**Hand-over after the visit: ceiling-mounted three-axis delta picking robot**

The customer sorts small precision parts from trays into open packs. Hand sorting is too slow, and the robots on offer place too loosely. They and two sister plants would take 60 a year between them.

**Work**
- Payload 0.5 kg, gripper included.
- Working circle 300 mm, with at least 80 mm of lift.
- 100 picks a minute, 300 mm across and back, with about 0.05 s for each grip or release. Short moves at up to 10 g.
- Repeatability ±0.05 mm.

**Room**
- It hangs from a flat round pad, 350 mm across. Beyond the pad's edge the space is free for 100 mm upward.
- The pad takes six M10 screws from above: in each of three directions 120° apart, two lie 130 mm out and 45 mm to either side. Two 8 mm pins lie 134 mm out, in the second and third directions.
- Everything, moving arms included, stays within a circle of 800 mm.
- At its lowest the tool face is no more than 500 mm below the pad.
- Mass 40 kg, for the existing frames.

**Connections**
- Grippers have a 16 mm spigot, four M4 screws on a 25 mm circle and a 4 mm pin on the same circle.
- The customer's cabinet has 230 V amplifiers, 690 W for the whole robot. Each axis gets 3 A, 9 A peak, from a 325 V link through a six-pole M23 plug, a BiSS-C input and a safe 24 V output.

**Safety and surroundings**
- It works behind an interlocked guard, to ISO 10218-1.
- On a power cut it must stop and hold its load up.
- A knock must not shake anything loose over the open packs.
- Dry, slightly dusty hall, 10 to 40 °C, wiped but never hosed.

**Cost**
- Works cost of €15,000 at most, without cabinet.

# The design

**What the picks ask of one shoulder**

At 100 picks a minute each way lasts 0.3 s. Less 0.05 s for the grip, 300 mm in 0.25 s takes 4 × 0.3 / 0.25² = 19 m/s², or 2 g, and 2.4 m/s at mid-way. That sets the continuous torque; the 10 g moves set the peak. Payload, platform, six wrist crosses and the lower half of six forearms come to about 0.93 kg, or 91 N at 10 g. Every gram in the arms costs torque, so they stay light and the motors stay on the base.

**Arm lengths**

The shoulders lie 150 mm from the centre and the wrists 40 mm from the tool's centre. I take 170 mm arms and 320 mm forearms, with the work space 250 to 350 mm below the shoulders. At the far edge of the circle the wrist is 260 mm inward of its shoulder. With only 80 mm of lift that asks for √(260² + 330²) = 420 mm of reach, and a 240 mm forearm would give 410. A 250 mm arm would carry its elbow past the 400 mm radius allowed.

Over the full 100 mm the shoulders turn from 15.4° above to 88.5° below horizontal. Their limits are 25° and 90°.

**A motor without gears**

A small motor with a planetary gearbox is lighter. But 3 arc minutes of lost motion is 0.15 mm at the elbow, more than the whole ±0.05 mm band. So each shoulder has a frameless torque motor, 150 × 64 mm, directly on its shaft: 10 N m rated, 30 N m peak.

I estimate an axis with its payload at 0.043 kg m² near its lower stop, and its weight at 1.7 N m at most. Peak torque then gives (30 − 1.7) / 0.043 × 0.17 = 112 m/s² at the elbow, or 11 g; rated torque gives 3.3 g. The supply sets the speed: 690 W less three 19 W brakes leaves 211 W an axis, which at 10 N m is 200 rpm, before winding losses.

The price is mass. I estimate each drive with its brake and stops at 10.5 kg.

The screws at the housing's ends need a 12 mm wall. Carried right through, it would add 0.86 kg a drive, so between the ends the wall is turned down to 6 mm. At 3 A and 2.5 Ω a phase the windings give off 3 × 3² × 2.5 = 68 W. Even if all of that ran through the thin wall to the cheek, it would take 44 × 68 / (0.167 × 3,100) = 6 K, against 3 K through 12 mm. Under the 0.7 kN that a hard stop puts on the rear bearing, the housing gives by 0.005 mm.

**Two bearings and an overhung arm**

The arm swings between two cheeks, 60 mm apart. A bearing in each would need both cheeks bored in line. Instead the shaft runs in two angular-contact bearings, both on the motor's side: a 7008 in the front flange, and a 7006 193 mm behind it in the end bell. The brake shaft on the other side has no bearing, so the cheeks can be bored separately, which serves the cost aim.

The front bearing is clamped and locates the shaft. The rear one slides in a steel bush under a 300 N wave spring, which takes up thermal growth. Six M5 screws clamp both shafts to the hub. At 5 kN each they hold 6 × 5 × 0.15 × 22 = 99 N m by friction. A hard stop asks about 40 of the motor's joint: 30 from the motor and some 10 from the rotor's inertia.

**Reading the angle**

The rear bearing has up to 0.036 mm of play in its bush. A head that reads the 75 mm encoder ring at one point would take that for 0.036 / 37.5 = 1 mrad, or 0.16 mm at the elbow. I choose a 23-bit ring that is scanned all round, so a sideways shift isn't read as a turn.

**Forearm joints that stay together**

Balls in open cups, held by springs, are cheap and light, but a knock can unseat them over the packs. I use cardan joints: at each of the twelve rod ends a steel cross turns in four flanged 4 × 9 × 4 bearings, shut in by brass caps.

If all the peak torque went into one pair of forearms at their sharpest angle to the arm, 52°, they would carry 30 / 0.17 / sin 52° = 224 N. That is 56 N a bearing, against a static rating of 225 N. An arm that hits its stop is the worst case: I estimate just under 200 N, which leaves a thin margin. Before release that load must be worked out with all three arms; if it comes out higher, the pivots need bigger bearings. The work space asks for asin(150 / 320) = 28° of side swing; the forks allow 46°.

The forearms are carbon tubes, 16 × 14 mm. Each tube weighs 20 g, against 36 g in aluminium. The upper arm is a 42 × 38 mm carbon tube. Even if all of a hard stop's 140 N m reached it, it would see 140,000 × 21 / 50,400 = 58 MPa, where twill laid along the tube bears some 300, and the glue at the hub 140,000 / (π × 18.9² × 29) = 4 MPa of some 15, so stiffness and mass decide, not strength.

**Ending a run**

A spring-applied brake of 12 N m on each shoulder holds seven times the weight. On a power cut the amplifiers must also short the windings, which then brake by themselves.

Two lugs on the hub meet elastomer buffers 1° past the limits. At 1200°/s the axis brings ½ × 0.043 × 20.9² = 9.4 J, and a motor still pushing adds 30 × 14 / 56 = 7.5 J. A buffer takes 23 J. These 17 J flatten it by 14 mm, with 2.5 kN, which puts 3.2 kN on the front bearing.

**A base for sixty a year**

A cast base would need a pattern, and the same faces machined afterwards. At this volume and cost aim I mill plates and turn round parts from bar and tube, so no piece needs a pattern or a mould.

- Top plate and cheeks are 6061, pocketed against the 40 kg. The plate is 119 mm wide at each point, because the motors begin 60 mm from the arm's plane. A notch lets the raised arm through.
- A round pin locates each cheek, and a diamond pin only clocks it, so the distance between the holes may differ by 0.055 mm.
- Hubs, brake shafts, elbow heads, forks and platform are 7075, milled or turned. Motor shafts, bushes, spacers and cross pins are 42CrMo4, ground where they fit.
- Bearing seats in heads, forks and platform are reamed as whole holes and halved afterwards. They must therefore be open to the outside.
- Motor kits, brakes, encoders, bearings, buffers and carbon tubes are bought.

**Cables stay on the base**

Nothing runs along the arms. Each motor has an angled M23 receptacle. The encoder's socket sits in the rear cover and the brake's in the cover on the other cheek, so no lead crosses the arm's gap. The leads inside are slack enough to lift a cover and unplug them.

**Assembly and service**

The rotor goes on the shaft first. Housing and bell are then lowered over the magnets on guide studs, while a mandrel in the bell's bore keeps the magnets off the stator. Each shoulder is finished in a fixture and screwed under the plate. Forearms are bonded in one jig, so that all six are equally long, and capped in last. A 6 mm gauge pin through the brake cheek into the hub sets the encoder's zero.

On the hanging robot, brake, brake shaft, arm, stop block and motor come off in that order; the cheeks stay.

**Check against the brief**

- Payload 0.5 kg, circle 300 mm, lift 100 mm: met.
- Lowest tool face: met in the work space, 91 + 350 + 12.5 = 454 mm below the pad. Only the controller keeps it there: with all three arms straight down it would hang at about 574 mm. The far edge needs 88.5°, so no shoulder stop can cure that. So the stop circuit is to work out depth and speed from all three angles, and to trip early enough that the tool face stops above 500 mm; to be tested at full speed. With the supply off it can't: arms let down one after another with the release box can bring the tool face below 500 mm, so whoever holds the button must watch it. That stays open: the customer must say whether the 500 mm applies then too; if so, the platform needs a tether. Whether a power cut in a fast downward move uses up the 46 mm left is still to be worked out.
- 800 mm circle: met. The motor covers reach 344 mm from the centre, the elbows about 332.
- Pad: met. Elbows rise above its face only near their upper limit, by 58 of the 100 mm allowed, and more than 195 mm from the centre, where the pad ends at 175. The holes match its screws and pins.
- Mass: missed, about 43 kg. The frames must be checked for it. Before release the robot must lose another 3.3 kg, or 1.1 kg a shoulder, from cheeks, motor shafts and front flanges; their stiffness then has to be worked out again. The model doesn't have this yet.
- 10 g and 100 picks a minute: near the lower stop the elbow has the torque; at the tool, over the whole work space, to be tested.
- ±0.05 mm: to be tested. Shaft tilt alone can shift an elbow sideways by 0.036 × 170 / 193 = 0.03 mm; play in the pivots adds to it.
- 690 W: to be tested. All three motors at rated torque and full speed would exceed it by their winding losses, and at peak torque by more. So the controller caps what motors and brakes draw together at 690 W, and the picks and the 10 g moves must be tested under that cap.
- Power cut: holding is met. Stopping is to be tested, since no shoulder stop can keep the forearms off cheeks and motors from 50 mm above the work space. Brakes and shorted windings must do that, and by my estimate they stop 17 mm short even with a slow brake. With the brakes off an arm drops, and its forearms can trap a hand against cheeks and motors. So a box comes with the robot, and the three brake leads run through it beside the cabinet. Its selector and hold-to-run button put one brake at a time on a 24 V battery instead of its output. A relay on the amplifiers' supply keeps the battery off while that supply is on. Once it is off, the amplifiers' contacts short the windings, so the arm sinks at 1.7 / 1.5 = 1.1 rad/s, or 0.19 m/s at the elbow. The model doesn't have the box yet.
- Nothing loose: the joints are captive, but 96 M1.6 cap screws rely on thread locker. To be tested.
- Gripper face and cabinet plugs: met, with a 16 mm bore, four M4 and a 4 mm hole on 25 mm, six-pole M23 and BiSS-C. The customer must confirm that the safe output gives a brake's 0.8 A, that the amplifiers can short the windings, that the stop circuit can read all three angles and work out depth and speed from them, and that the release box's relay can be wired to the amplifiers' supply. A hose or lead for the gripper is not provided for: the customer must say which is needed, and its route has to be designed.
- Dust, wiping and temperature: to be tested. The shafts have only 0.5 mm gap seals.
- ISO 10218-1: to be assessed with the cabinet and its stop circuit.
- €15,000: not costed, which must be done before release. Stock material, separately bored cheeks and bought kits serve it.

design.py (build123d, millimetres) builds the pieces and their assembly, and ends with product, the parts list, where each made piece names the folder of its shop programs. Its other words: bodies: what moves as one, the first standing still; joins: how the copies of a body hold; joints: a tree, each at 0 in the pose drawn; loops: pins that close a linkage; cables: drawn only; order: each copy with the way it comes from, and how far; show: about six seconds of the product at work; stands: false if it is held, hung or bolted down; mounted: what a wall, door or bench holds; carries: the load of its use; yearly: how many are made in a year; spec: the ratings, loads, sizes and flows of such a product; drives: what moves each axis; tools: tool points with their payload; tolerances: datums, sizes and fits that matter, by piece. Part 1 of 3:

FILE: design.py
"""Ceiling-mounted three-axis delta robot with gearless drives: 0.5 kg, 300 mm working circle."""

import math

from build123d import *


# ---- Linkage
CHAINS = (0, 120, 240)
SHOULDER_R = 150  # robot centre to shoulder axis
ARM = 170  # shoulder axis to elbow axis
ARM_DROP = 16.5  # the elbow axis lies below the tube's axis
FOREARM = 320  # pivot to pivot
PAIR = 68  # between the two forearms of a chain
PLATFORM_R = 40  # tool centre to wrist axis
POSE = 28  # upper arms below the horizontal
ARM_UP, ARM_DOWN = 25, 90  # limits above and below the horizontal
# All through the work space the elbows stay 7 or more below the mounting face. From 18 degrees up they rise above it, by 58 on a
# flattened buffer: for 65 above that face, the frame that carries the robot keeps within 195 of the centre.
# Sideways the buffers guard the pivots: the work space takes 28 degrees of swing, the three shoulders up to their buffers 44, and the
# forks have 46 there. Upward no stop on a shoulder can guard a delta's rods: they can reach cheeks and motors from 50 above the work
# space. The shorted windings and the brakes end every run short of that, without supply or controller (see the stop circuit).
WORK_D, WORK_TOP = 300, 250  # the work space: a cylinder 100 high, from this far below the shoulders to the wrist axes
ELBOW_PITCH, WRIST_PITCH, ELBOW_SWING, WRIST_SWING = [-130, 67], [-134, 79], [-46, 46], [-47, 47]  # from the pose, until a fork meets its mate

ARM_X = math.sqrt(ARM**2 - ARM_DROP**2)
ARM_SET = math.degrees(math.asin(ARM_DROP / ARM))
TUBE_TILT = POSE - ARM_SET
ELBOW_X, ELBOW_Y = ARM * math.cos(math.radians(POSE)), -ARM * math.sin(math.radians(POSE))
FOREARM_SLOPE = math.degrees(math.acos((SHOULDER_R + ELBOW_X - PLATFORM_R) / FOREARM))
POSE_DEPTH = FOREARM * math.sin(math.radians(FOREARM_SLOPE)) - ELBOW_Y  # wrist axes below the shoulder axes

# ---- Shop standards
PITCH = {1.6: 0.35, 3: 0.5, 4: 0.7, 5: 0.8, 6: 1, 7: 0.5, 8: 1.25, 10: 1.5, 30: 1.5}
CLEAR = {1.6: 1.8, 3: 3.4, 4: 4.5, 5: 5.5, 6: 6.6, 8: 9}
COUNTERBORE = {5: (9.5, 5.5), 6: (11, 7), 8: (15, 9)}  # diameter, depth
SCREW_HEAD = {1.6: (3, 1.5), 3: (5.5, 2.5), 4: (7, 3), 5: (8.5, 4), 6: (10, 5), 8: (13, 6)}  # ISO 4762: diameter, key
RUN_OUT = 2.5  # pitches drilled beyond a blind thread
REAM, REAM_BEYOND = 0.2, 0.6  # a reamed hole is drilled so much smaller, and so much deeper
LEAD = 0.5  # lead-in chamfer
EDGE_BREAK = 0.3  # on cut edges that a hand meets
SLIP, SPIGOT_SLIP = 0.04, 0.1  # play of a pilot and of the motor housing's spigots, off the shaft
SEAT_PRESS, BUSH_PRESS = 0.01, 0.09  # steel in aluminium: the front bearing's seat only centres it; the bush stays tight in a hot motor
STATOR_BOND, PIVOT_BOND = 0.1, 0.02  # play of the stator's and the pivot bearings' seats, which the adhesive fills
JOURNAL_PRESS, DOWEL_PRESS = 0.01, 0.02  # bearing journals are ground k5; a dowel's tight hole is reamed under
GLUE_GAP = 0.2  # a side, in the carbon tubes; a land at each spigot's root centres the tube

# ---- Base
TOP = 91  # top face above the shoulder axes
PLATE_T, PLATE_W, PLATE_FILLET = 20, 119, 100
PLATE_NOTCH_W, PLATE_NOTCH_L = 50, 54  # clears the raised arm, even on a flattened buffer
PLATE_POCKET_W, PLATE_POCKET_DEPTH, PLATE_CORNER = 58, 15, 10
PLATE_POCKETS = ((90, 68), (158, 24))  # middle from the centre, length
PLATE_WELL_D = 96
CEILING_HOLES = [(SHOULDER_R - 20, y) for y in (-45, 45)]  # six M10
CEILING_DOWEL_D, CEILING_DOWEL_R = 8, 134  # two holes 8 H7
CHEEK_IN, CHEEK_T, CHEEK_W, CHEEK_R, CHEEK_KNEE = 30, 30, 164, 78, -24
CHEEK_EDGE = 5  # radius of the edge that faces the rods
CHEEK_OUT, CHEEK_TOP = CHEEK_IN + CHEEK_T, TOP - PLATE_T
CHEEK_MID = CHEEK_IN + CHEEK_T / 2
CHEEK_SCREWS, CHEEK_THREAD = (-66, 0, 66), 17  # M8
CHEEK_DOWELS, CHEEK_DOWEL_D, CHEEK_DOWEL_L = (-47, 47), 6, 20  # a round dowel and a diamond pin
# The round dowel locates, and the diamond pin only clocks. It is pressed in with its lands square to the line between the two, so that
# the holes' distance may differ by 0.055 each way between the pieces. Its collar stops in a seat, and the mating piece shuts it in.
DIAMOND_D, DIAMOND_LAND, DIAMOND_ANGLE = 5.98, 1, 60  # its head: across the lands, a land's width, between the flanks
DIAMOND_L, COLLAR_D, COLLAR_T, COLLAR_SEAT_D, COLLAR_SEAT_DEPTH = 9, 8, 2, 8.5, 2.2  # shank and head are equally long
GAP_SEAL_D = 59  # round the shafts' flanges
CHEEK_HOLLOW_D, CHEEK_HOLLOW_PCD, CHEEK_HOLLOW_DEPTH = 28, 118, 25  # under the motor's flange
CHEEK_RIM, CHEEK_POCKET_TOP, CHEEK_POCKET_DEPTH, CHEEK_POCKET_R = 7, 34, 16, 7  # brake cheek
CHEEK_RIB, CHEEK_RIBS = 8, (235, 305)  # width, angles
ZERO_PIN_D, ZERO_PIN_R, ZERO_PIN_DEPTH = 6, 56, 10  # a gauge pin through brake cheek and hub holds the arm at POSE while its encoder is zeroed

# ---- Stops
# Next to the lower stop an axis with the payload has 0.043 kg m2: 9.5 J at full speed, and peak torque adds 7.5 J on the way in.
# A buffer takes 23 J, at 180 N/mm: these 17 J flatten it by 14, with a peak of 2.5 kN (140 N m), and under 200 N on a pivot bearing.
BUFFER_D, BUFFER_END_D, BUFFER_WALL, BUFFER_L, BUFFER_STROKE, BUFFER_FOOT, BUFFER_R, BUFFER_THREAD = 32, 22, 4, 32, 16, 5, 56, 13
LUG_ANGLE, STOP_GAP = 76, 1  # the lugs' faces stand so far to each side of the tube, and touch their buffers so far past the limits
STOP_AT = 180 + ARM_SET + (ARM_UP - ARM_DOWN) / 2  # opposite the tube in the middle of its range
STOP_TOUCH = 180 - LUG_ANGLE - (ARM_UP + ARM_DOWN) / 2 - STOP_GAP  # to each side of STOP_AT
STOP_ANGLE = STOP_TOUCH - math.degrees(math.atan2(BUFFER_STROKE, 2 * BUFFER_R - BUFFER_END_D))  # a lug lies flat on its half-flattened buffer
STOP_SEAT_W, STOP_HEELS, STOP_BACK, STOP_L = 26, (33, 24), 77, 45  # a seat's width, the seats' heights, the block's back and length
STOP_SCREWS, STOP_THREAD, STOP_PINS = [(64, -9), (64, 9)], 14, [(54, 0), (72, 0)]  # two M6; dowel and diamond pin like the cheeks'

# ---- Motor; lengths run along the shoulder axis, away from the arm's plane
MOTOR_D = 175
FLANGE_T, HOUSING_L, BELL_T = 12, 147, 7
HOUSING_AT = CHEEK_OUT + FLANGE_T
BELL_AT = HOUSING_AT + HOUSING_L
COVER_AT = BELL_AT + BELL_T
FLANGE_BOSS_D, FLANGE_BOSS_L, FLANGE_RECESS_D, SPIGOT_L = 84, 20, 100, 5
RETAINER_T, RETAINER_PCD, RETAINER_THREAD, RETAINER_NIP = 3, 76, 8, 0.2  # six M3; by the nip even the narrowest front bearing stands proud of its boss
FLANGE_SEAT_L = FLANGE_BOSS_L + RETAINER_T + 3.5  # with room for the retainer's screws
MOUNT_PCD, FLANGE_PCD = 116, 162  # eight M6 and eight M5
BELL_PCD, RING_COUNT, RING_START = 165, 8, 22.5
HOUSING_THREAD = 12
HOUSING_WAIST_D, HOUSING_WAIST = 163, (18, 119)  # between the threads at its ends the wall is turned down to 6
STATOR_D, STATOR_BORE, STATOR_L, STATOR_SEAT = 150, 120, 64, 94  # frameless kit
RIB_D, RIB_L = 146, 6  # the stator's shoulder
STATOR_PIN_D, STATOR_PIN_L, STATOR_PIN_SUNK, STATOR_KEYWAY_DEPTH = 4, 8, 0.5, 2.5  # a dowel through the housing's top, in the stator's keyway
STATOR_AT = HOUSING_AT + STATOR_SEAT - STATOR_L
HOUSING_BORE = STATOR_D + 0.4  # before and behind the stator's seat
ROTOR_D, ROTOR_BORE, ROTOR_L = 118.4, 106, 42
ROTOR_AT = STATOR_AT + (STATOR_L - ROTOR_L) / 2
FRONT_BEARING, REAR_BEARING = (40, 68, 15), (30, 55, 13)  # 7008 and 7006: bore, outside, width
FRONT_JOURNAL, REAR_JOURNAL = (d + JOURNAL_PRESS for d, _, _ in (FRONT_BEARING, REAR_BEARING))
ABUTMENT = 6  # a shoulder differs from its ring's seat by this
FRONT_BEARING_AT = CHEEK_OUT - FLANGE_BOSS_L
BELL_RECESS_D, BELL_PILOT_L, BELL_BOSS_D, BELL_BOSS_L = 116, 7, 73, 14
BELL_L = BELL_T + BELL_PILOT_L + BELL_BOSS_L
NUT_AT = BELL_AT + BELL_L
REAR_BEARING_AT = NUT_AT - REAR_BEARING[2]
# The shaft runs in these two bearings alone. The front one locates it: a retainer clamps its outer ring with 3 kN, warm or cold.
# The rear one's outer ring slides in a steel bush, and a wave spring behind that ring preloads both: 300 N, which 0.1 of thermal
# growth changes by 15 N, against 110 N of side load at the elbow.
SPRING_D, SPRING_BORE, SPRING_FREE, SPRING_L = 54.5, 47, 5.5, 3.5
BUSH_D, BUSH_BORE, BUSH_L = 61, REAR_BEARING[1] + 0.01, REAR_BEARING[2] + SPRING_L  # the bore, 55 G5, is sized last, after pressing in
NUT_D, NUT_T = 45, 9  # KMK 6
O_RING_D, O_RING_CORD, O_RING_GROOVE, O_RING_GLAND = 124, 2, 2.65, 1.65  # squeezed 17.5%
CARRIER_BORE, CARRIER_RIM_D, CARRIER_RIM_L, CARRIER_PILOT_D, CARRIER_PILOT_L = 32, 113, 4, 84, 3
CARRIER_RECESS_D, CARRIER_RECESS_L = 96, 25
CARRIER_HOLE_D, CARRIER_HOLE_PCD, CARRIER_THREAD = 18, 60, 10
CARRIER_AT = ROTOR_AT - CARRIER_RIM_L
CARRIER_L = CARRIER_RIM_L + ROTOR_L + CARRIER_PILOT_L
LOCK_RING_T, LOCK_PCD = 4, 95  # six M4
SPACER_D, SPACER_AT = 37, CARRIER_AT + CARRIER_L
SPACER_L = REAR_BEARING_AT - SPACER_AT
BELL_GUIDE_D = SPACER_D + 0.5  # keeps the magnets off the stator until the rear bearing is in
ROTOR_KEY, BRAKE_KEY = (10, 8, 20, 5), (6, 6, 14, 3.5)  # DIN 6885 A: width, height, length, depth in the shaft
KEYWAY_ROOM = 0.3

# ---- Shafts and hub
HUB_W, HUB_R, HUB_FLAT, HUB_BORE, HUB_SPIGOT_L = 48, 36, 28, 30, 36
HUB_PCD, HUB_DOWEL_D, HUB_DOWEL_L, HUB_DOWEL_OUT = 44, 5, 12, 5  # the hub slides off pilot and dowel within the cheeks' gap
LUG_L, LUG_W, LUG_FILLET, LUG_STEP = 68, 12, 10.5, 5
SHAFT_FLANGE_D, SHAFT_FLANGE_T, SHAFT_PILOT_L, SHAFT_THREAD = 58, 14.5, 4, 9
SHAFT_HOLLOW_D, SHAFT_HOLLOW_L, SHAFT_NOSE_D, SHAFT_NOSE_L = 25, 108, 14, 3
SHAFT_RELIEF_D, SHAFT_RELIEF_W = 27.7, 3
SHAFT_END = NUT_AT + NUT_T + 2
STUB_FLANGE_T, STUB_END_D, STUB_THREAD, STUB_HOLLOW_D, STUB_HOLLOW_L = 10, 20, 16, 20, 24

# ---- Covers, encoder, brake, receptacle
COVER_FLANGE_D, COVER_FLANGE_T, COVER_D, COVER_PCD = 150, 4, 132, 142
COVER_BORE, COVER_LEAD_L, COVER_LEAD_ANGLE = O_RING_D + 2 * O_RING_GLAND, 2, 20
COVER_WALL = (COVER_D - COVER_BORE) / 2
PRY_W, PRY_DEPTH, PRY_R, PRY_ANGLES = 8, 1.5, 73, (38, 218)  # two notches under the sealed cover's flange take a blade
ENCODER_COVER_H, ENCODER_COVER_EDGE, ENCODER_COVER_START = 47, 10, 8
ENCODER_COVER_THREAD = 7.5  # blind, since it lies outside the O-ring
BRAKE_COVER_H, BRAKE_COVER_EDGE, BRAKE_COVER_THREAD = 36, 3.5, 10
LEAD_ANGLE, LEAD_AT, LEAD_D, LEAD_END_R, LEAD_PLUG_D, LEAD_PLUG_END_R = 103, 250, 4, 98, 6.4, 86
SOCKET_D, SOCKET_HOLE_D, SOCKET_BORE, SOCKET_OUT, SOCKET_IN, SOCKET_NUT_AF, SOCKET_NUT_T = 7, 7.1, 5, 2.5, 8, 9, 2  # M7 x 0.5
BRAKE_SOCKET_ANGLE, BRAKE_SOCKET_AT = 150, 26  # toward the robot's centre
SCALE_D, SCALE_L, SCALE_WEB, SCALE_PCD, SCALE_THREAD = 75, 8, 3, 21, 7  # three M3
# The encoder's ring turns beside the rear bearing, and shifts with it in the bush's play. The head scans it all round, so that a shift
# isn't read as a turn. The bell's boss centres the head, and three M3 hold it.
READER_D, READER_BORE, READER_PILOT_D, READER_H, READER_FOOT, READER_EAR = 90, SCALE_D + 2, BELL_BOSS_D + 0.2, 28, 5, 8
READER_R, READER_T, READER_W = 50, 15, 20  # its screws and its plug's box lie at this radius; the box's depth and width
READER_ANGLE, READER_SOCKET_L = 290, 2  # half a turn of slack lead lies between head and socket
READER_AT = COVER_AT + BELL_PILOT_L
BRAKE_D, BRAKE_BORE, BRAKE_L, BRAKE_PCD, BRAKE_THREAD, BRAKE_HUB_D, BRAKE_HUB_L = 93.5, 49, 19, 85, 8, 30, 20  # three M4
PLUG_ANGLE, PLUG_AT = -45, 205
PLUG_SEAT_R, PLUG_FLAT_L, PLUG_HOLE_D, PLUG_THREAD = 86, 30, 16, 6.5
PLUG_FLANGE, PLUG_FLANGE_T, PLUG_SCREWS = 26, 3, 19.8  # M23 receptacle, four M3
PLUG_D, PLUG_NECK_D, PLUG_NECK_L, PLUG_RISE, PLUG_BODY_L, PLUG_L = 26, 21, 7, 23, 22, 46
PLUG_FLUTE_D, PLUG_FLUTE_L = 8, 11  # a recess over each screw
BOARD_W, BOARD_H, BOARD_T, BOARD_Y, BOARD_SCREWS, BOARD_RISE, BOARD_THREAD = 38, 12, 1.6, -53.5, 30, 5, 7  # below the brake
BOARD_PLUGS, BOARD_PLUG_Y, BOARD_PLUG_H = (-4.75, 4.75), -2, 6  # supply and coil
EARTH_R, EARTH_ANGLE, EARTH_WASHER_T, EARTH_LUG_T, EARTH_LUG_L = 48, 10, 0.5, 0.8, 16  # M4

# ---- Arms
TUBE_D, TUBE_WALL, ROD_D, ROD_WALL = 42, 2, 16, 1
TUBE_SPIGOT_D, TUBE_SPIGOT_BORE = TUBE_D - 2 * (TUBE_WALL + GLUE_GAP), 33
TUBE_LAND_D, TUBE_LAND_L = TUBE_D - 2 * TUBE_WALL - SLIP, 7
TUBE_PIN_D, TUBE_PIN_L, TUBE_PIN_AT, TUBE_NOTCH_W = 3, 6, 3.5, 3.04  # under the arm, a dowel in a notch clocks each end of the tube
HEAD_BOSS, HEAD_BLEND, HEAD_SKIN, HEAD_SPIGOT_L, HEAD_BELLY_R = 21, 6, 2.5, 25, 21.5
HEAD_ROOF = ((-3, 6), (30, 10, 60), (23.5, 22))  # eaves: height, radius; knee: x, height, radius; ridge: height, radius
HEAD_POCKET, HEAD_POCKET_R, HEAD_POCKET_DEPTH = ((24.5, -1.5), (40, -1.5), (24.5, 10.5)), 1.6, 10
HEAD_VENT_D, HEAD_VENTS, HEAD_VENT_Z, HEAD_TOP_HOLE_D = 2.5, (8, -12), -14.5, 2
TUBE_L = ARM_X - HEAD_BOSS - HUB_FLAT

# ---- Cardan pivots
# Each pair of bearings stands between its pin's shoulders and the milled faces of a window, on which the flanges bear. Shims, picked
# in steps of 0.01, centre the cross and take out its end play. Each outer ring fills 2.8 of its 3.5 long seat, under the cap's screws.
# The cap sits flat on its leg and has the wider half of the seat, so its screws (0.12 N m, 370 N each) don't squeeze the ring.
# The ring is held down in the leg's half while a removable retaining compound, which beds it, cures.
# The seats are reamed in line as whole holes and halved afterwards, so they are open to the outside
PIVOT_BEARING, PIVOT_FLANGE_D, PIVOT_FLANGE_T = (4, 9, 4), 10.3, 1  # F684, static rating 225 N
SHIM_D, SHIM_BORE, SHIM_T = 10.5, 9.1, 0.2
PIVOT_SEAT_D, PIVOT_INSET = PIVOT_BEARING[1] + PIVOT_BOND, PIVOT_FLANGE_T + SHIM_T
CAP_SEAT_D = PIVOT_BEARING[1] + 0.1
LEG_W, LEG_T, WINDOW_W, WINDOW_H, WINDOW_R = 15.5, 3.5, 22, 12.5, 6.5
LEG_HOLE_D, LEG_HOLES = 1.5, (6.2, 9.5)
HALF_WIDTH = PAIR / 2 + WINDOW_W / 2 + LEG_T
PITCH_SEAT = WINDOW_W / 2 + LEG_T / 2
SEAT_DEPTH = LEG_T + WINDOW_W + 3  # from the outer leg's face into the inner leg
CAP_SCREWS, CAP_EAR, CAP_H, CAP_RIB, CAP_ROUND, CAP_THREAD = 12.3, 3, 5.7, 9, 2, 3.8
THROAT_W, THROAT_L, FORK_R, FORK_L, FORK_BELLY, FORK_COLLAR = 12, 16.5, 11.3, 20, 6, 2
FORK_WAIST, FORK_SCOOP_R, FORK_SCOOP_AT = 6, 7, 12.5  # at full swing a leg and its cap nest in waist and throat
FORK_SPIGOT_D, FORK_SPIGOT_L, FORK_BORE = ROD_D - 2 * (ROD_WALL + GLUE_GAP), 24, 11
FORK_LAND_D, FORK_LAND_L = ROD_D - 2 * ROD_WALL - SLIP, 4
SWING_SEAT = THROAT_W / 2 + LEG_T / 2
PIN_D, PIN_PRESS, PIN_BARREL, PIN_FLAT, PIN_COLLAR_D, PIN_COLLAR_L, PIN_TIP = 5, 0.02, 8, 2.7, 6, 0.8, 0.2

# ---- Platform
PLATFORM_T, PLATFORM_SCOOP, PLATFORM_FILLET = 12.5, 3, 6.5
PLATFORM_POCKET_D, PLATFORM_FLOOR = 46, 7
TOOL_PCD, TOOL_PILOT_D, TOOL_DOWEL_D = 25, 16, 4  # four M4, 16 H7, 4 H7
PLATFORM_Z = PLATFORM_T  # the tool face is z = 0
AXIS_Z = PLATFORM_Z + POSE_DEPTH

DOWN = (Align.CENTER, Align.CENTER, Align.MAX)
UP = (Align.CENTER, Align.CENTER, Align.MIN)


# ---- Features that many pieces share
def polar(r, angle):
    return r * math.cos(math.radians(angle)), r * math.sin(math.radians(angle))


def circle_of(pcd, count, start=0):
    return [polar(pcd / 2, start + 360 * i / count) for i in range(count)]


def turned_by(points, angles=CHAINS):
    return [tuple(Vector(p).rotate(Axis.Z, a))[:2] for a in angles for p in points]


def at_height(z, up=True):
    """A face at z for holes that go down from it, or up from it if it looks down."""
    return [Plane.XY.offset(z), Plane((0, 0, z), x_dir=(1, 0, 0), z_dir=(0, 0, -1))][not up]


def bore(plane, points, d, depth):
    """Holes from a face; the points are given in the piece's coordinates, and fall on the face."""
    spots = [plane.to_local_coords(Vector(p)) for p in points]
    with Locations(plane), Locations(*[(s.X, s.Y) for s in spots]):
        Cylinder(d / 2, depth, align=DOWN, mode=Mode.SUBTRACT)


def tap(plane, points, size, depth):
    bore(plane, points, size, depth)
    bore(plane, points, size - PITCH[size], depth + RUN_OUT * PITCH[size])


def counterbore(plane, points, size, through):
    bore(plane, points, CLEAR[size], through)
    bore(plane, points, *COUNTERBORE[size])


def seat(plane, d, depth):
    """A central bore with its lead-in."""
    bore(plane, [(0, 0)], d, depth)
    with Locations(plane):
        Cone(d / 2 - LEAD, d / 2 + LEAD, 2 * LEAD, align=DOWN, mode=Mode.SUBTRACT)


def outline(rows, plane=Plane.XY):
    """A polygon from rows (x, y), (x, y, chamfer) or (x, y, 0, radius)."""
    with BuildSketch() as sketch:
        with BuildLine():
            Polyline(*[row[:2] for row in rows], close=True)
        make_face()
        for x, y, *edge in rows:
            if any(edge):
                corner = sketch.vertices().sort_by_distance((x, y))[0]
                chamfer(corner, edge[0]) if edge[0] else fillet(corner, edge[1])
    return plane * sketch.sketch


def half_section(*rows):
    """The half section of a turned piece, from rows (diameter, z, chamfer, radius)."""
    return outline([(d / 2, *rest) for d, *rest in rows], Plane.XZ)


def half_bore(plane, d, length):
    """The seat of a pivot bearing, right through, along the plane's normal."""
    with Locations(plane):
        Cylinder(d / 2, length, mode=Mode.SUBTRACT)


def leg_seats_from(side):
    """The two seats of one window, from the outer leg's face."""
    bore(side, [side.origin], PIVOT_SEAT_D, SEAT_DEPTH)
    bore(side, [side.origin], PIVOT_SEAT_D - REAM, SEAT_DEPTH + REAM_BEYOND)


def tube_spigot(shoulder, length, pin_face):
    """What the upper arm's tube is bonded on: land, spigot, and the hole for its dowel."""
    section = half_section((0, 0), (TUBE_LAND_D, 0), (TUBE_LAND_D, TUBE_LAND_L), (TUBE_SPIGOT_D, TUBE_LAND_L), (TUBE_SPIGOT_D, length, LEAD), (0, length))
    revolve(shoulder.location * section, Axis(shoulder.origin, shoulder.z_dir))
    bore(pin_face, [pin_face.origin], TUBE_PIN_D - DOWEL_PRESS, TUBE_PIN_L)


def keyseat(key, shaft_d, middle):
    width, height, length, depth = key
    with BuildSketch(Plane((shaft_d / 2 - depth, 0, middle), x_dir=(0, 0, 1), z_dir=(1, 0, 0))) as slot:
        SlotOverall(length, width)
    extrude(slot.sketch, amount=height, mode=Mode.SUBTRACT)


def keyway_top(key, shaft_d):
    return shaft_d / 2 - key[3] + key[1] + KEYWAY_ROOM


def keyway(key, shaft_d, length):
    Box(keyway_top(key, shaft_d), key[0], length, align=(Align.MIN, Align.CENTER, Align.MIN), mode=Mode.SUBTRACT)


# ---- Hole patterns
MOUNT_HOLES = circle_of(MOUNT_PCD, RING_COUNT, RING_START)
FLANGE_HOLES = circle_of(FLANGE_PCD, RING_COUNT, RING_START)
BELL_HOLES = circle_of(BELL_PCD, RING_COUNT, RING_START)
ENCODER_COVER_HOLES = circle_of(COVER_PCD, 6, ENCODER_COVER_START)
BRAKE_COVER_HOLES = circle_of(COVER_PCD, 6)
BRAKE_HOLES = circle_of(BRAKE_PCD, 3, 30)
STOP_SCREW_HOLES, STOP_PIN_HOLES = turned_by(STOP_SCREWS, [STOP_AT]), turned_by(STOP_PINS, [STOP_AT])
HUB_ZERO_HOLE = turned_by([(ZERO_PIN_R, -LUG_W / 2)], [LUG_ANGLE])
CHEEK_ZERO_HOLE = turned_by(HUB_ZERO_HOLE, [-TUBE_TILT])
CHEEK_HOLLOWS = [p for p in circle_of(CHEEK_HOLLOW_PCD, RING_COUNT) if p[1] < CHEEK_TOP - CHEEK_THREAD]
HUB_HOLES = circle_of(HUB_PCD, 6, 30)
HUB_DOWEL = [polar(HUB_PCD / 2, 120)]  # as each shaft sees it
HUB_BRAKE_DOWEL = [(x, -y) for x, y in HUB_DOWEL]
RETAINER_HOLES = circle_of(RETAINER_PCD, 6)
LOCK_HOLES = circle_of(LOCK_PCD, 6)
CARRIER_HOLES = circle_of(CARRIER_HOLE_PCD, 6, 30)
SCALE_HOLES = circle_of(SCALE_PCD, 3)
READER_FEET = circle_of(2 * READER_R, 3, 60)
READER_HOLES = turned_by(READER_FEET, [READER_ANGLE])
BOARD_HOLES = [(s * BOARD_SCREWS / 2, BOARD_Y) for s in (-1, 1)]
EARTH_HOLE = [polar(EARTH_R, EARTH_ANGLE)]
PLUG_HOLES = [(i * PLUG_SCREWS / 2, j * PLUG_SCREWS / 2) for i in (-1, 1) for j in (-1, 1)]
PLUG_FACE = Plane((*polar(PLUG_SEAT_R, PLUG_ANGLE), PLUG_AT - HOUSING_AT), x_dir=(0, 0, -1), z_dir=(*polar(1, PLUG_ANGLE), 0))
STATOR_PIN_FACE = Plane((0, HOUSING_WAIST_D / 2, STATOR_SEAT - STATOR_L / 2), x_dir=(1, 0, 0), z_dir=(0, 1, 0))
PLATE_SCREWS = turned_by([(SHOULDER_R + x, s * CHEEK_MID) for s in (-1, 1) for x in CHEEK_SCREWS])
ROUND_PINS, DIAMOND_PINS = ([(SHOULDER_R + x, s * CHEEK_MID) for s in (-1, 1)] for x in CHEEK_DOWELS)  # of one chain: motor cheek, brake cheek
PLATE_DOWELS = turned_by(ROUND_PINS + DIAMOND_PINS)
CEILING_DOWELS = turned_by([(CEILING_DOWEL_R, 0)], CHAINS[1:])
LEGS = [side * PAIR / 2 + s * PITCH_SEAT for side in (-1, 1) for s in (-1, 1)]
CAP_HOLES = (-CAP_SCREWS / 2, CAP_SCREWS / 2)
TOOL_HOLES = circle_of(TOOL_PCD, 4, 45)
TOOL_DOWEL = [(TOOL_PCD / 2, 0)]


# ---- Base
def plate_outline():
    tip, half, notch = SHOULDER_R + CHEEK_W / 2, PLATE_W / 2, PLATE_NOTCH_W / 2
    point = [(tip, -half, 0, 2), (tip, -notch, 0, 2), (tip - PLATE_NOTCH_L, -notch, 0, PLATE_CORNER),
             (tip - PLATE_NOTCH_L, notch, 0, PLATE_CORNER), (tip, notch, 0, 2), (tip, half, 0, 2),
             (half / math.tan(math.radians(60)), half, 0, PLATE_FILLET)]
    return outline([(*turned_by([row[:2]], [a])[0], *row[2:]) for a in CHAINS for row in point])


def plate_pockets():
    with BuildSketch() as pockets:
        Circle(PLATE_WELL_D / 2)
        for middle, length in PLATE_POCKETS:
            with PolarLocations(middle, len(CHAINS)):
                RectangleRounded(length, PLATE_POCKET_W, PLATE_CORNER)
    return pockets.sketch


def make_top_plate():
    """Ties the three shoulders together, and is bolted to the ceiling frame. The top face is z = 0."""
    with BuildPart() as plate:
        extrude(plate_outline(), amount=PLATE_T, dir=(0, 0, -1))
        chamfer(plate.edges().group_by(Axis.Z)[0], EDGE_BREAK)
        extrude(plate_pockets(), amount=-PLATE_POCKET_DEPTH, mode=Mode.SUBTRACT)
        counterbore(Plane.XY, PLATE_SCREWS, 8, PLATE_T)
        bore(Plane.XY, turned_by(CEILING_HOLES), 10, PLATE_T)
        chamfer(plate.edges().group_by(Axis.Z)[-1], EDGE_BREAK)
        bore(Plane.XY, PLATE_DOWELS, CHEEK_DOWEL_D, PLATE_T)
        bore(Plane.XY, CEILING_DOWELS, CEILING_DOWEL_D, PLATE_T)
    return plate.part


def cheek_outline():
    half = CHEEK_W / 2
    angle = math.atan2(CHEEK_KNEE, half) - math.acos(CHEEK_R / math.hypot(half, CHEEK_KNEE))
    x, y = polar(CHEEK_R, math.degrees(angle))
    with BuildSketch() as sketch:
        with BuildLine():
            Polyline((x, y), (half, CHEEK_KNEE), (half, CHEEK_TOP), (-half, CHEEK_TOP), (-half, CHEEK_KNEE), (-x, y))
            ThreePointArc((-x, y), (0, -CHEEK_R), (x, y))
        make_face()
    return sketch.sketch


def cheek_blank(inner_z):
    """What both cheeks share: the outline, its round edge toward the arm, and the holes toward the top plate."""
    blank = extrude(cheek_outline(), amount=CHEEK_T, dir=(0, 0, 1))
    fillet(blank.edges().filter_by_position(Axis.Z, inner_z - 0.1, inner_z + 0.1).sort_by(Axis.Y)[:-1], CHEEK_EDGE)
    top = Plane((0, CHEEK_TOP, 0), x_dir=(1, 0, 0), z_dir=(0, 1, 0))
    tap(top, [(x, 0, CHEEK_T / 2) for x in CHEEK_SCREWS], 8, CHEEK_THREAD)
    bore(top, [(x, 0, CHEEK_T / 2) for x in CHEEK_DOWELS], CHEEK_DOWEL_D - DOWEL_PRESS, CHEEK_DOWEL_L / 2 + 2)
    bore(top, [(CHEEK_DOWELS[1], 0, CHEEK_T / 2)], COLLAR_SEAT_D, COLLAR_SEAT_DEPTH)


def make_motor_cheek():
    """Carries the motor on its face z = CHEEK_T; the arm swings beside z = 0."""
    with BuildPart() as cheek:
        cheek_blank(0)
        seat(at_height(CHEEK_T), FLANGE_BOSS_D, FLANGE_SEAT_L)
        bore(at_height(CHEEK_T), [(0, 0)], GAP_SEAL_D, CHEEK_T)
        bore(at_height(CHEEK_T), CHEEK_HOLLOWS, CHEEK_HOLLOW_D, CHEEK_HOLLOW_DEPTH)
        counterbore(at_height(0, False), MOUNT_HOLES, 6, CHEEK_T)
    return cheek.part


def cheek_pockets():
    """Three pockets between rim, hub, two ribs and the stop block's pad."""
    inside, pad = offset(cheek_outline(), -CHEEK_RIM, kind=Kind.INTERSECTION), stop_outline().bounding_box().size.Y + CHEEK_RIM
    with BuildSketch() as pockets:
        add(inside)
        split(bisect_by=Plane.ZX.offset(CHEEK_POCKET_TOP), keep=Keep.BOTTOM)
        Circle(GAP_SEAL_D / 2 + CHEEK_RIM, mode=Mode.SUBTRACT)
        Rectangle(GAP_SEAL_D, CHEEK_TOP, align=(Align.CENTER, Align.MIN), mode=Mode.SUBTRACT)
        for angle, width in ((STOP_AT, pad), *[(angle, CHEEK_RIB) for angle in CHEEK_RIBS]):
            Rectangle(CHEEK_W, width, rotation=angle, align=(Align.MIN, Align.CENTER), mode=Mode.SUBTRACT)
    return [offset(offset(face, -CHEEK_POCKET_R), CHEEK_POCKET_R) for face in pockets.faces().sort_by(SortBy.AREA)[-3:]]


def make_brake_cheek():
    """Carries brake and terminal board on its face z = 0, and the stop block on z = CHEEK_T. The brake shaft passes right through it."""
    outer, inner, pockets = at_height(0, False), at_height(CHEEK_T), cheek_pockets()
    with BuildPart() as cheek:
        cheek_blank(CHEEK_T)
        for pocket in pockets:
            extrude(inner * pocket, amount=CHEEK_POCKET_DEPTH, dir=(0, 0, -1), mode=Mode.SUBTRACT)
        seat(outer, GAP_SEAL_D, CHEEK_T)
        tap(outer, BRAKE_COVER_HOLES, 5, BRAKE_COVER_THREAD)
        tap(outer, BRAKE_HOLES, 4, BRAKE_THREAD)
        tap(outer, BOARD_HOLES, 3, BOARD_THREAD)
        counterbore(outer, STOP_SCREW_HOLES, 6, CHEEK_T)
        bore(inner, STOP_PIN_HOLES, CHEEK_DOWEL_D - DOWEL_PRESS, CHEEK_DOWEL_L / 2 + 2)
        bore(inner, STOP_PIN_HOLES[1:], COLLAR_SEAT_D, COLLAR_SEAT_DEPTH)
        bore(inner, CHEEK_ZERO_HOLE, ZERO_PIN_D, CHEEK_T)
    return cheek.part


# The seats of the upper and the lower stop's buffer: x runs away from the shoulder axis, z along the buffer
BUFFER_SEATS = [Plane(Rot(0, 0, side * STOP_ANGLE) * Pos(BUFFER_R, side * (BUFFER_STROKE / 2 - BUFFER_L), z) * Rot(-90 * side, 0, 0))
                for side, z in zip((-1, 1), STOP_HEELS)]


def stop_outline():
    near, far = [BUFFER_SEATS[1].from_local_coords((s * STOP_SEAT_W / 2, 0)) for s in (-1, 1)]
    side = [(near.X, near.Y, 0, 1), (far.X, far.Y, 0, 1), (STOP_BACK, far.Y, 0, 3)]
    return outline([*[(x, -y, *rest) for x, y, *rest in side], *reversed(side)])


def make_stop_block():
    """A wedge behind the hub, with a buffer on each flank; it stands on the brake cheek at z = 0, and z is the shoulder axis."""
    foot = at_height(0, False)
    with BuildPart() as block:
        extrude(stop_outline(), amount=STOP_L, dir=(0, 0, 1))
        tap(foot, STOP_SCREWS, 6, STOP_THREAD)
        bore(foot, STOP_PINS, CHEEK_DOWEL_D, CHEEK_DOWEL_L / 2 + 2)
        for face in BUFFER_SEATS:
            tap(face, [face.origin], 6, BUFFER_THREAD)
    return block.part


# ---- Motor
FLANGE_NOSE = RETAINER_NIP - FLANGE_BOSS_L


def front_flange_section():
    d, width = FRONT_BEARING[1] - SEAT_PRESS, FRONT_BEARING[2]
    spigot, end = HOUSING_BORE - SPIGOT_SLIP, FLANGE_T + SPIGOT_L
    return half_section(
        (d, FLANGE_NOSE, LEAD), (FLANGE_BOSS_D - SLIP, FLANGE_NOSE, LEAD), (FLANGE_BOSS_D - SLIP, 0),
        (MOTOR_D, 0, LEAD), (MOTOR_D, FLANGE_T, LEAD), (spigot, FLANGE_T), (spigot, end, LEAD),
        (STATOR_D - 8, end), (STATOR_D - 8, FLANGE_T), (FLANGE_RECESS_D, FLANGE_T), (FLANGE_RECESS_D, 6),
        (d - ABUTMENT, 6), (d - ABUTMENT, width - FLANGE_BOSS_L), (d, width - FLANGE_BOSS_L))


def make_front_flange():
    """Holds the front bearing, and pilots the motor in its cheek."""
    with BuildPart() as flange:
        revolve(front_flange_section(), Axis.Z)
        face = at_height(0, False)
        bore(face, MOUNT_HOLES, 6, FLANGE_T)
        counterbore(face, FLANGE_HOLES, 5, FLANGE_T)
        tap(at_height(FLANGE_NOSE, False), RETAINER_HOLES, 3, RETAINER_THREAD)
    return flange.part


def bearing_retainer_section():
    inside, outside = FRONT_BEARING[1] - ABUTMENT, FLANGE_BOSS_D - 1
    return half_section((inside, 0), (outside, 0), (outside, RETAINER_T, 0.3), (inside, RETAINER_T, 0.3))


def make_bearing_retainer():
    """Clamps the front bearing's outer ring, at z = 0, against its shoulder, so that it can't creep in its warm seat"""
    with BuildPart() as retainer:
        revolve(bearing_retainer_section(), Axis.Z)
        bore(at_height(RETAINER_T), RETAINER_HOLES, CLEAR[3], RETAINER_T)
    return retainer.part


def motor_housing_section():
    d, start = STATOR_D + STATOR_BOND, STATOR_SEAT - STATOR_L
    near, far = HOUSING_WAIST
    return half_section(
        (HOUSING_BORE, 0, LEAD), (MOTOR_D, 0, LEAD), (MOTOR_D, near, EDGE_BREAK), (HOUSING_WAIST_D, near, 0, 3),
        (HOUSING_WAIST_D, far, 0, 3), (MOTOR_D, far, EDGE_BREAK), (MOTOR_D, HOUSING_L, LEAD), (HOUSING_BORE, HOUSING_L, LEAD),
        (HOUSING_BORE, STATOR_SEAT + RIB_L), (RIB_D, STATOR_SEAT + RIB_L), (RIB_D, STATOR_SEAT), (d, STATOR_SEAT),
        (d, start), (HOUSING_BORE, start - 1))


def make_motor_housing():
    """Holds and cools the stator; behind it lies the wiring room.

    The stator is bonded with a heat-conducting epoxy that cures at 80 C, so that the bond is unstrained in a hot motor and squeezed in
    a cold one. Peak torque is 0.013 MPa in the bond; the dowel, which clocks the stator, could bear it alone (400 N).
    """
    with BuildPart() as housing:
        revolve(motor_housing_section(), Axis.Z)
        tap(at_height(0, False), FLANGE_HOLES, 5, HOUSING_THREAD)
        tap(at_height(HOUSING_L), BELL_HOLES, 5, HOUSING_THREAD)
        bore(STATOR_PIN_FACE, [STATOR_PIN_FACE.origin], STATOR_PIN_D - DOWEL_PRESS, STATOR_PIN_L)
        with Locations(PLUG_FACE):
            Box(PLUG_FLAT_L, 2 * PLUG_FLANGE, 5, align=UP, mode=Mode.SUBTRACT)
        bore(PLUG_FACE, [PLUG_FACE.origin], PLUG_HOLE_D, 15)
        tap(PLUG_FACE, [PLUG_FACE.from_local_coords(p) for p in PLUG_HOLES], 3, PLUG_THREAD)
    return housing.part


O_RING_Z = BELL_T + BELL_PILOT_L / 2


def end_bell_section():
    d, floor = BUSH_D - BUSH_PRESS, BELL_L - BUSH_L
    spigot, pilot, web = HOUSING_BORE - SPIGOT_SLIP, COVER_BORE - 0.1, BELL_T + BELL_PILOT_L
    near, far = O_RING_Z - O_RING_GROOVE / 2, O_RING_Z + O_RING_GROOVE / 2
    return half_section(
        (BELL_RECESS_D, -SPIGOT_L, LEAD), (spigot, -SPIGOT_L, LEAD), (spigot, 0), (MOTOR_D, 0, LEAD),
        (MOTOR_D, BELL_T, LEAD), (pilot, BELL_T), (pilot, near), (O_RING_D, near), (O_RING_D, far), (pilot, far),
        (pilot, web, LEAD), (BELL_BOSS_D, web), (BELL_BOSS_D, BELL_L, LEAD), (d, BELL_L, LEAD), (d, floor),
        (BELL_GUIDE_D, floor), (BELL_GUIDE_D, BELL_T, 1), (BELL_RECESS_D, BELL_T))


def make_end_bell():
    """Closes the motor; holds the rear bearing's bush and spring, read head and earth screw."""
    with BuildPart() as bell:
        revolve(end_bell_section(), Axis.Z)
        bore(at_height(BELL_T), BELL_HOLES, CLEAR[5], BELL_T)
        tap(at_height(BELL_T), ENCODER_COVER_HOLES, 5, ENCODER_COVER_THREAD)
        bore(at_height(BELL_T + BELL_PILOT_L), READER_HOLES, 3, BELL_PILOT_L)
        bore(at_height(BELL_T + BELL_PILOT_L), EARTH_HOLE, 4, BELL_PILOT_L)
    return bell.part


def bearing_bush_section():
    return half_section((BUSH_BORE, 0), (BUSH_D, 0, LEAD), (BUSH_D, BUSH_L, 0.3), (BUSH_BORE, BUSH_L, LEAD))


def make_bearing_bush():
    """The rear bearing slides in it. Pressing closes it to a cone, so its bore is ground after pressing, true to the bell's spigot"""
    with BuildPart() as bush:
        revolve(bearing_bush_section(), Axis.Z)
    return bush.part


def cover_section(height, edge):
    mouth = COVER_BORE + 2 * COVER_LEAD_L * math.tan(math.radians(COVER_LEAD_ANGLE))
    return half_section(
        (COVER_BORE, COVER_LEAD_L), (mouth, 0), (COVER_FLANGE_D, 0), (COVER_FLANGE_D, COVER_FLANGE_T, 0.3), (COVER_D, COVER_FLANGE_T),
        (COVER_D, height, 0, edge), (0, height), (0, height - COVER_WALL), (COVER_BORE, height - COVER_WALL, 0, edge - COVER_WALL))


def cover_wall(angle, z):
    return Plane((*polar(COVER_D / 2, angle), z), x_dir=(0, 0, 1), z_dir=(*polar(1, angle), 0))


LEAD_FACE, BRAKE_SOCKET_FACE = cover_wall(LEAD_ANGLE, LEAD_AT - COVER_AT), cover_wall(-BRAKE_SOCKET_ANGLE, BRAKE_SOCKET_AT)


def make_encoder_cover():
    with BuildPart() as cover:
        revolve(cover_section(ENCODER_COVER_H, ENCODER_COVER_EDGE), Axis.Z)
        bore(at_height(COVER_FLANGE_T), ENCODER_COVER_HOLES, CLEAR[5], COVER_FLANGE_T)
        bore(LEAD_FACE, [LEAD_FACE.origin], SOCKET_HOLE_D, 2 * COVER_WALL)
        with BuildSketch():
            for angle in PRY_ANGLES:
                with Locations(polar(PRY_R + PRY_W / 2, angle)):
                    SlotCenterToCenter(PRY_W, PRY_W, rotation=angle)
        extrude(amount=PRY_DEPTH, mode=Mode.SUBTRACT)
    return cover.part


def make_brake_cover():
    with BuildPart() as cover:
        revolve(cover_section(BRAKE_COVER_H, BRAKE_COVER_EDGE), Axis.Z)
        bore(at_height(COVER_FLANGE_T), BRAKE_COVER_HOLES, CLEAR[5], COVER_FLANGE_T)
        bore(BRAKE_SOCKET_FACE, [BRAKE_SOCKET_FACE.origin], SOCKET_HOLE_D, 2 * COVER_WALL)
    return cover.part


# Places along the motor shaft, from the face that the hub bears on
FRONT_SEAT = FRONT_BEARING_AT - HUB_W / 2
CARRIER_SEAT = CARRIER_AT + CARRIER_RECESS_L - HUB_W / 2
SPACER_SEAT = SPACER_AT - HUB_W / 2 - 0.5
RELIEF_Z = NUT_AT - HUB_W / 2 - 2
SHAFT_L = SHAFT_END - HUB_W / 2
ROTOR_KEY_Z = (CARRIER_SEAT + SPACER_SEAT) / 2


def motor_shaft_section():
    front, rear, step = FRONT_BEARING[0], REAR_BEARING[0], FRONT_SEAT + FRONT_BEARING[2] + 1
    floor = SHAFT_HOLLOW_L - SHAFT_PILOT_L
    return half_section(
        (SHAFT_HOLLOW_D, -SHAFT_PILOT_L), (HUB_BORE - SLIP / 2, -SHAFT_PILOT_L, LEAD), (HUB_BORE - SLIP / 2, 0),
        (SHAFT_FLANGE_D, 0, LEAD), (SHAFT_FLANGE_D, SHAFT_FLANGE_T, LEAD), (front + ABUTMENT, SHAFT_FLANGE_T),
        (front + ABUTMENT, FRONT_SEAT), (FRONT_JOURNAL, FRONT_SEAT), (FRONT_JOURNAL, step), (front - 1, step + 2),
        (front - 1, CARRIER_SEAT, LEAD), (CARRIER_BORE - SLIP / 2, CARRIER_SEAT), (CARRIER_BORE - SLIP / 2, SPACER_SEAT, LEAD),
        (REAR_JOURNAL, SPACER_SEAT), (REAR_JOURNAL, RELIEF_Z), (SHAFT_RELIEF_D, RELIEF_Z), (SHAFT_RELIEF_D, RELIEF_Z + SHAFT_RELIEF_W),
        (rear, RELIEF_Z + SHAFT_RELIEF_W), (rear, SHAFT_L, 1), (SHAFT_NOSE_D - SLIP / 2, SHAFT_L),
        (SHAFT_NOSE_D - SLIP / 2, SHAFT_L + SHAFT_NOSE_L, 0.3), (0, SHAFT_L + SHAFT_NOSE_L), (0, floor), (SHAFT_HOLLOW_D, floor))


def make_motor_shaft():
    with BuildPart() as shaft:
        revolve(motor_shaft_section(), Axis.Z)
        tap(at_height(0, False), HUB_HOLES, 5, SHAFT_THREAD)
        bore(at_height(0, False), HUB_DOWEL, HUB_DOWEL_D - DOWEL_PRESS, HUB_DOWEL_L - HUB_DOWEL_OUT + 2)
        tap(at_height(SHAFT_L), SCALE_HOLES, 3, SCALE_THREAD)
        keyseat(ROTOR_KEY, CARRIER_BORE, ROTOR_KEY_Z)
    return shaft.part


CARRIER_STEP = CARRIER_RIM_L + ROTOR_L - 0.1  # short of the magnet ring, so that the locking ring clamps it


def rotor_carrier_section():
    return half_section(
        (CARRIER_RECESS_D, 0, LEAD), (CARRIER_RIM_D, 0, LEAD), (CARRIER_RIM_D, CARRIER_RIM_L), (ROTOR_BORE - 0.06, CARRIER_RIM_L),
        (ROTOR_BORE - 0.06, CARRIER_STEP, LEAD), (CARRIER_PILOT_D - 0.1, CARRIER_STEP), (CARRIER_PILOT_D - 0.1, CARRIER_L, LEAD),
        (CARRIER_BORE, CARRIER_L, LEAD), (CARRIER_BORE, CARRIER_RECESS_L, LEAD), (CARRIER_RECESS_D, CARRIER_RECESS_L))


def make_rotor_carrier():
    with BuildPart() as carrier:
        revolve(rotor_carrier_section(), Axis.Z)
        bore(at_height(CARRIER_L), CARRIER_HOLES, CARRIER_HOLE_D, CARRIER_L)
        tap(at_height(CARRIER_STEP), LOCK_HOLES, 4, CARRIER_THREAD)
        keyway(ROTOR_KEY, CARRIER_BORE, CARRIER_L)
    return carrier.part


def locking_ring_section():
    return half_section((CARRIER_PILOT_D, 0, LEAD), (CARRIER_RIM_D, 0), (CARRIER_RIM_D, LOCK_RING_T, LEAD), (CARRIER_PILOT_D, LOCK_RING_T))


def make_locking_ring():
    with BuildPart() as ring:
        revolve(locking_ring_section(), Axis.Z)
        bore(at_height(LOCK_RING_T), LOCK_HOLES, CLEAR[4], LOCK_RING_T)
    return ring.part


def spacer_section():
    d = REAR_BEARING[0] + 0.2
    return half_section((d, 0, LEAD), (SPACER_D, 0, 0.3), (SPACER_D, SPACER_L, 0.3), (d, SPACER_L, LEAD))


def make_spacer():
    """Through it the locknut clamps the rear bearing's inner ring and the rotor carrier."""
    with BuildPart() as spacer:
        revolve(spacer_section(), Axis.Z)
    return spacer.part


# Places along the brake shaft, from the face that bears on the hub
BRAKE_SEAT = CHEEK_OUT - HUB_W / 2  # the shoulder lies in the face that the brake stands on

STUB_L = BRAKE_SEAT + BRAKE_HUB_L - 0.5  # short of the brake's hub, so that the washer clamps it on the shoulder
BRAKE_KEY_Z = BRAKE_SEAT + BRAKE_HUB_L / 2


def brake_shaft_section():
    neck, end, floor = STUB_END_D + ABUTMENT, STUB_END_D - SLIP / 2, STUB_HOLLOW_L - SHAFT_PILOT_L
    return half_section(
        (STUB_HOLLOW_D, -SHAFT_PILOT_L), (HUB_BORE - SLIP / 2, -SHAFT_PILOT_L, LEAD), (HUB_BORE - SLIP / 2, 0), (SHAFT_FLANGE_D, 0, LEAD),
        (SHAFT_FLANGE_D, STUB_FLANGE_T, LEAD), (neck, STUB_FLANGE_T), (neck, BRAKE_SEAT, LEAD),
        (end, BRAKE_SEAT), (end, STUB_L, LEAD), (0, STUB_L), (0, floor), (STUB_HOLLOW_D, floor))


def make_brake_shaft():
    """Has no bearing of its own: it only turns the brake's disc, which floats on its hub."""
    with BuildPart() as shaft:
        revolve(brake_shaft_section(), Axis.Z)
        bore(at_height(STUB_FLANGE_T), HUB_HOLES, CLEAR[5], STUB_FLANGE_T)
        bore(at_height(STUB_FLANGE_T), HUB_DOWEL, HUB_DOWEL_D - DOWEL_PRESS, STUB_FLANGE_T)
        tap(at_height(STUB_L), [(0, 0)], 8, STUB_THREAD)
        keyseat(BRAKE_KEY, STUB_END_D, BRAKE_KEY_Z)
    return shaft.part


def make_terminal_board():
    """Takes the plugs of the brake and of its supply, and carries the coil's suppressor"""
    with BuildPart() as board:
        Box(BOARD_W, BOARD_H, BOARD_T, align=UP)
        bore(at_height(BOARD_T), [(x, 0) for x, _ in BOARD_HOLES], 3.2, BOARD_T)
    return board.part


# ---- Upper arm
HUB_PIN_FACE = Plane((HUB_FLAT + TUBE_PIN_AT, -TUBE_D / 2, 0), z_dir=(0, -1, 0))
HEAD_PIN_FACE = Plane((0, -TUBE_D / 2, -HEAD_BOSS - TUBE_PIN_AT), z_dir=(0, -1, 0))


def hub_outline():
    with BuildSketch() as sketch:
        Circle(HUB_R)
        Rectangle(LUG_L, LUG_W, rotation=LUG_ANGLE, align=(Align.MIN, Align.MAX))
        mirror(about=Plane.XZ)
        fillet([v for v in sketch.vertices() if HUB_R / 2 < abs(v.Y) < HUB_R], LUG_FILLET)
        fillet([v for v in sketch.vertices() if abs(v.Y) > BUFFER_R], 3)
        split(bisect_by=Plane.YZ.offset(HUB_FLAT), keep=Keep.BOTTOM)
    return sketch.sketch


def make_shoulder_hub():
    """Sits between the two shafts; the tube is bonded on its spigot, and each of its two lugs meets a buffer."""
    motor_side, brake_side = at_height(HUB_W / 2), at_height(-HUB_W / 2, False)
    with BuildPart() as hub:
        extrude(hub_outline(), amount=HUB_W / 2, both=True)
        with BuildSketch(motor_side):
            Circle(2 * LUG_L)
            Circle(HUB_R, mode=Mode.SUBTRACT)
        extrude(amount=-LUG_STEP, mode=Mode.SUBTRACT)
        tube_spigot(Plane.YZ.offset(HUB_FLAT), HUB_SPIGOT_L, HUB_PIN_FACE)
        bore(Plane.YZ.offset(HUB_FLAT + HUB_SPIGOT_L), [(0, 0)], TUBE_SPIGOT_BORE, HUB_SPIGOT_L)
        for face, dowel in ((motor_side, HUB_DOWEL), (brake_side, HUB_BRAKE_DOWEL)):
            seat(face, HUB_BORE, HUB_W)
            bore(face, dowel, HUB_DOWEL_D, HUB_DOWEL_OUT + 2)
        bore(motor_side, HUB_HOLES, CLEAR[5], HUB_W)
        bore(brake_side, HUB_ZERO_HOLE, ZERO_PIN_D, ZERO_PIN_DEPTH)
    return hub.part


def head_outline():
    (eaves, eaves_r), (knee_x, knee, knee_r), (ridge, ridge_r) = HEAD_ROOF
    near, far, lintel = PAIR / 2 - WINDOW_W / 2, PAIR / 2 + WINDOW_W / 2, WINDOW_H - ARM_DROP
    side = [(near, -ARM_DROP), (near, lintel, 0, WINDOW_R), (far, lintel, 0, WINDOW_R), (far, -ARM_DROP),
            (HALF_WIDTH, -ARM_DROP), (HALF_WIDTH, eaves, 0, eaves_r), (knee_x, knee, 0, knee_r)]
    roof = outline([*side, (0, ridge, 0, ridge_r), *[(-x, *rest) for x, *rest in reversed(side)]])
    with BuildSketch() as sketch:
        Circle(HEAD_BELLY_R)
        split(bisect_by=Plane.XZ, keep=Keep.TOP)
        add(roof)
        fillet([v for v in sketch.vertices() if abs(v.Y + ARM_DROP) < 0.01 and abs(v.X) < HEAD_BELLY_R], WINDOW_R)
    return sketch.sketch


def head_pockets():
    return [outline([(s * x, y, 0, HEAD_POCKET_R) for x, y in HEAD_POCKET]) for s in (-1, 1)]


HEAD_END = -HEAD_BOSS - HEAD_SPIGOT_L
HEAD_TOP_HOLE = (0, HEAD_BELLY_R, 1)


def make_elbow_head():
    """Bonded in the tube along z; its four legs carry two crosses on the line y = -ARM_DROP, z = 0."""
    back, face = -LEG_W / 2, LEG_W / 2
    flank = [(TUBE_D / 2, -HEAD_BOSS), (TUBE_D / 2, back, 0, HEAD_BLEND), (2 * HALF_WIDTH, back), (2 * HALF_WIDTH, face)]
    with BuildPart() as head:
        extrude(outline([*[(-x, *rest) for x, *rest in reversed(flank)], *flank], Plane.XZ), amount=TUBE_D, both=True)
        extrude(head_outline(), amount=-HEAD_END, both=True, mode=Mode.INTERSECT)
        tube_spigot(at_height(-HEAD_BOSS, False), HEAD_SPIGOT_L, HEAD_PIN_FACE)
        bore(at_height(HEAD_END, False), [(0, 0)], TUBE_SPIGOT_BORE, face - HEAD_SKIN - HEAD_END)
        for pocket in head_pockets():
            extrude(Pos(0, 0, face) * pocket, amount=HEAD_POCKET_DEPTH, dir=(0, 0, -1), mode=Mode.SUBTRACT)
        tap(Plane.XZ.offset(ARM_DROP), [(x, 0, z) for x in LEGS for z in CAP_HOLES], 1.6, CAP_THREAD)
        for s in (-1, 1):
            side = Plane((s * HALF_WIDTH, -ARM_DROP, 0), x_dir=(0, 1, 0), z_dir=(s, 0, 0))
            leg_seats_from(side)
            bore(side, [(0, y - ARM_DROP, 0) for y in LEG_HOLES], LEG_HOLE_D, 2 * LEG_T)
            bore(side, [(0, y, HEAD_VENT_Z) for y in HEAD_VENTS], HEAD_VENT_D, HALF_WIDTH)
        bore(Plane.ZX.offset(TUBE_D), [HEAD_TOP_HOLE], HEAD_TOP_HOLE_D, TUBE_D)
    return head.part


# ---- Forearm and pivots
def fork_section():
    end, land, flank = FORK_L + FORK_SPIGOT_L, FORK_L + FORK_LAND_L, FORK_L - FORK_COLLAR
    return half_section(
        (0, 0), (2 * FORK_R, 0), (2 * FORK_R, (FORK_BELLY + flank) / 2 - 1, 0, 16), (ROD_D, flank), (ROD_D, FORK_L),
        (FORK_LAND_D, FORK_L), (FORK_LAND_D, land), (FORK_SPIGOT_D, land + 1), (FORK_SPIGOT_D, end, LEAD),
        (FORK_BORE, end), (FORK_BORE, FORK_L + 2), (0, FORK_L + 2))


def fork_flank(side):
    """What is milled off one side: the flat of the prongs and the waist that clears the legs."""
    with BuildSketch(Plane.XZ) as flank:
        with Locations((side * (LEG_W / 2 + FORK_SCOOP_R), FORK_SCOOP_AT)):
            Rectangle(2 * FORK_SCOOP_R, FORK_SCOOP_AT + 1, align=(Align.CENTER, Align.MAX))
        with Locations((side * (FORK_WAIST / 2 + FORK_SCOOP_R), FORK_SCOOP_AT)):
            Circle(FORK_SCOOP_R)
    return flank.sketch


def make_fork():
    """The pivot is the origin, the swing axis y; the spigot is bonded in the tube along z."""
    with BuildPart() as fork:
        revolve(fork_section(), Axis.Z)
        with BuildSketch(Plane.YZ):
            SlotOverall(2 * THROAT_L, THROAT_W, rotation=90)
        extrude(amount=FORK_R, both=True, mode=Mode.SUBTRACT)
        for side in (-1, 1):
            extrude(fork_flank(side), amount=2 * FORK_R, both=True, mode=Mode.SUBTRACT)
        half_bore(Plane.XZ, PIVOT_SEAT_D, 4 * FORK_R)
        tap(at_height(0, False), [(x, s * SWING_SEAT) for x in CAP_HOLES for s in (-1, 1)], 1.6, CAP_THREAD)
    return fork.part


def make_bearing_cap():
    """Closes the seat of one pivot bearing, whose axis is x; both ears sit on the leg, whose face is z = 0."""
    with BuildPart() as cap:
        Box(LEG_T, LEG_W, CAP_EAR, align=UP)
        Box(LEG_T, CAP_RIB, CAP_H, align=UP)
        fillet(cap.edges().filter_by(Axis.X).group_by(Axis.Z)[-1], CAP_ROUND)
        half_bore(Plane.YZ, CAP_SEAT_D, 2 * LEG_T)
        bore(at_height(CAP_EAR), [(0, y) for y in CAP_HOLES], CLEAR[1.6], CAP_EAR)
    return cap.part
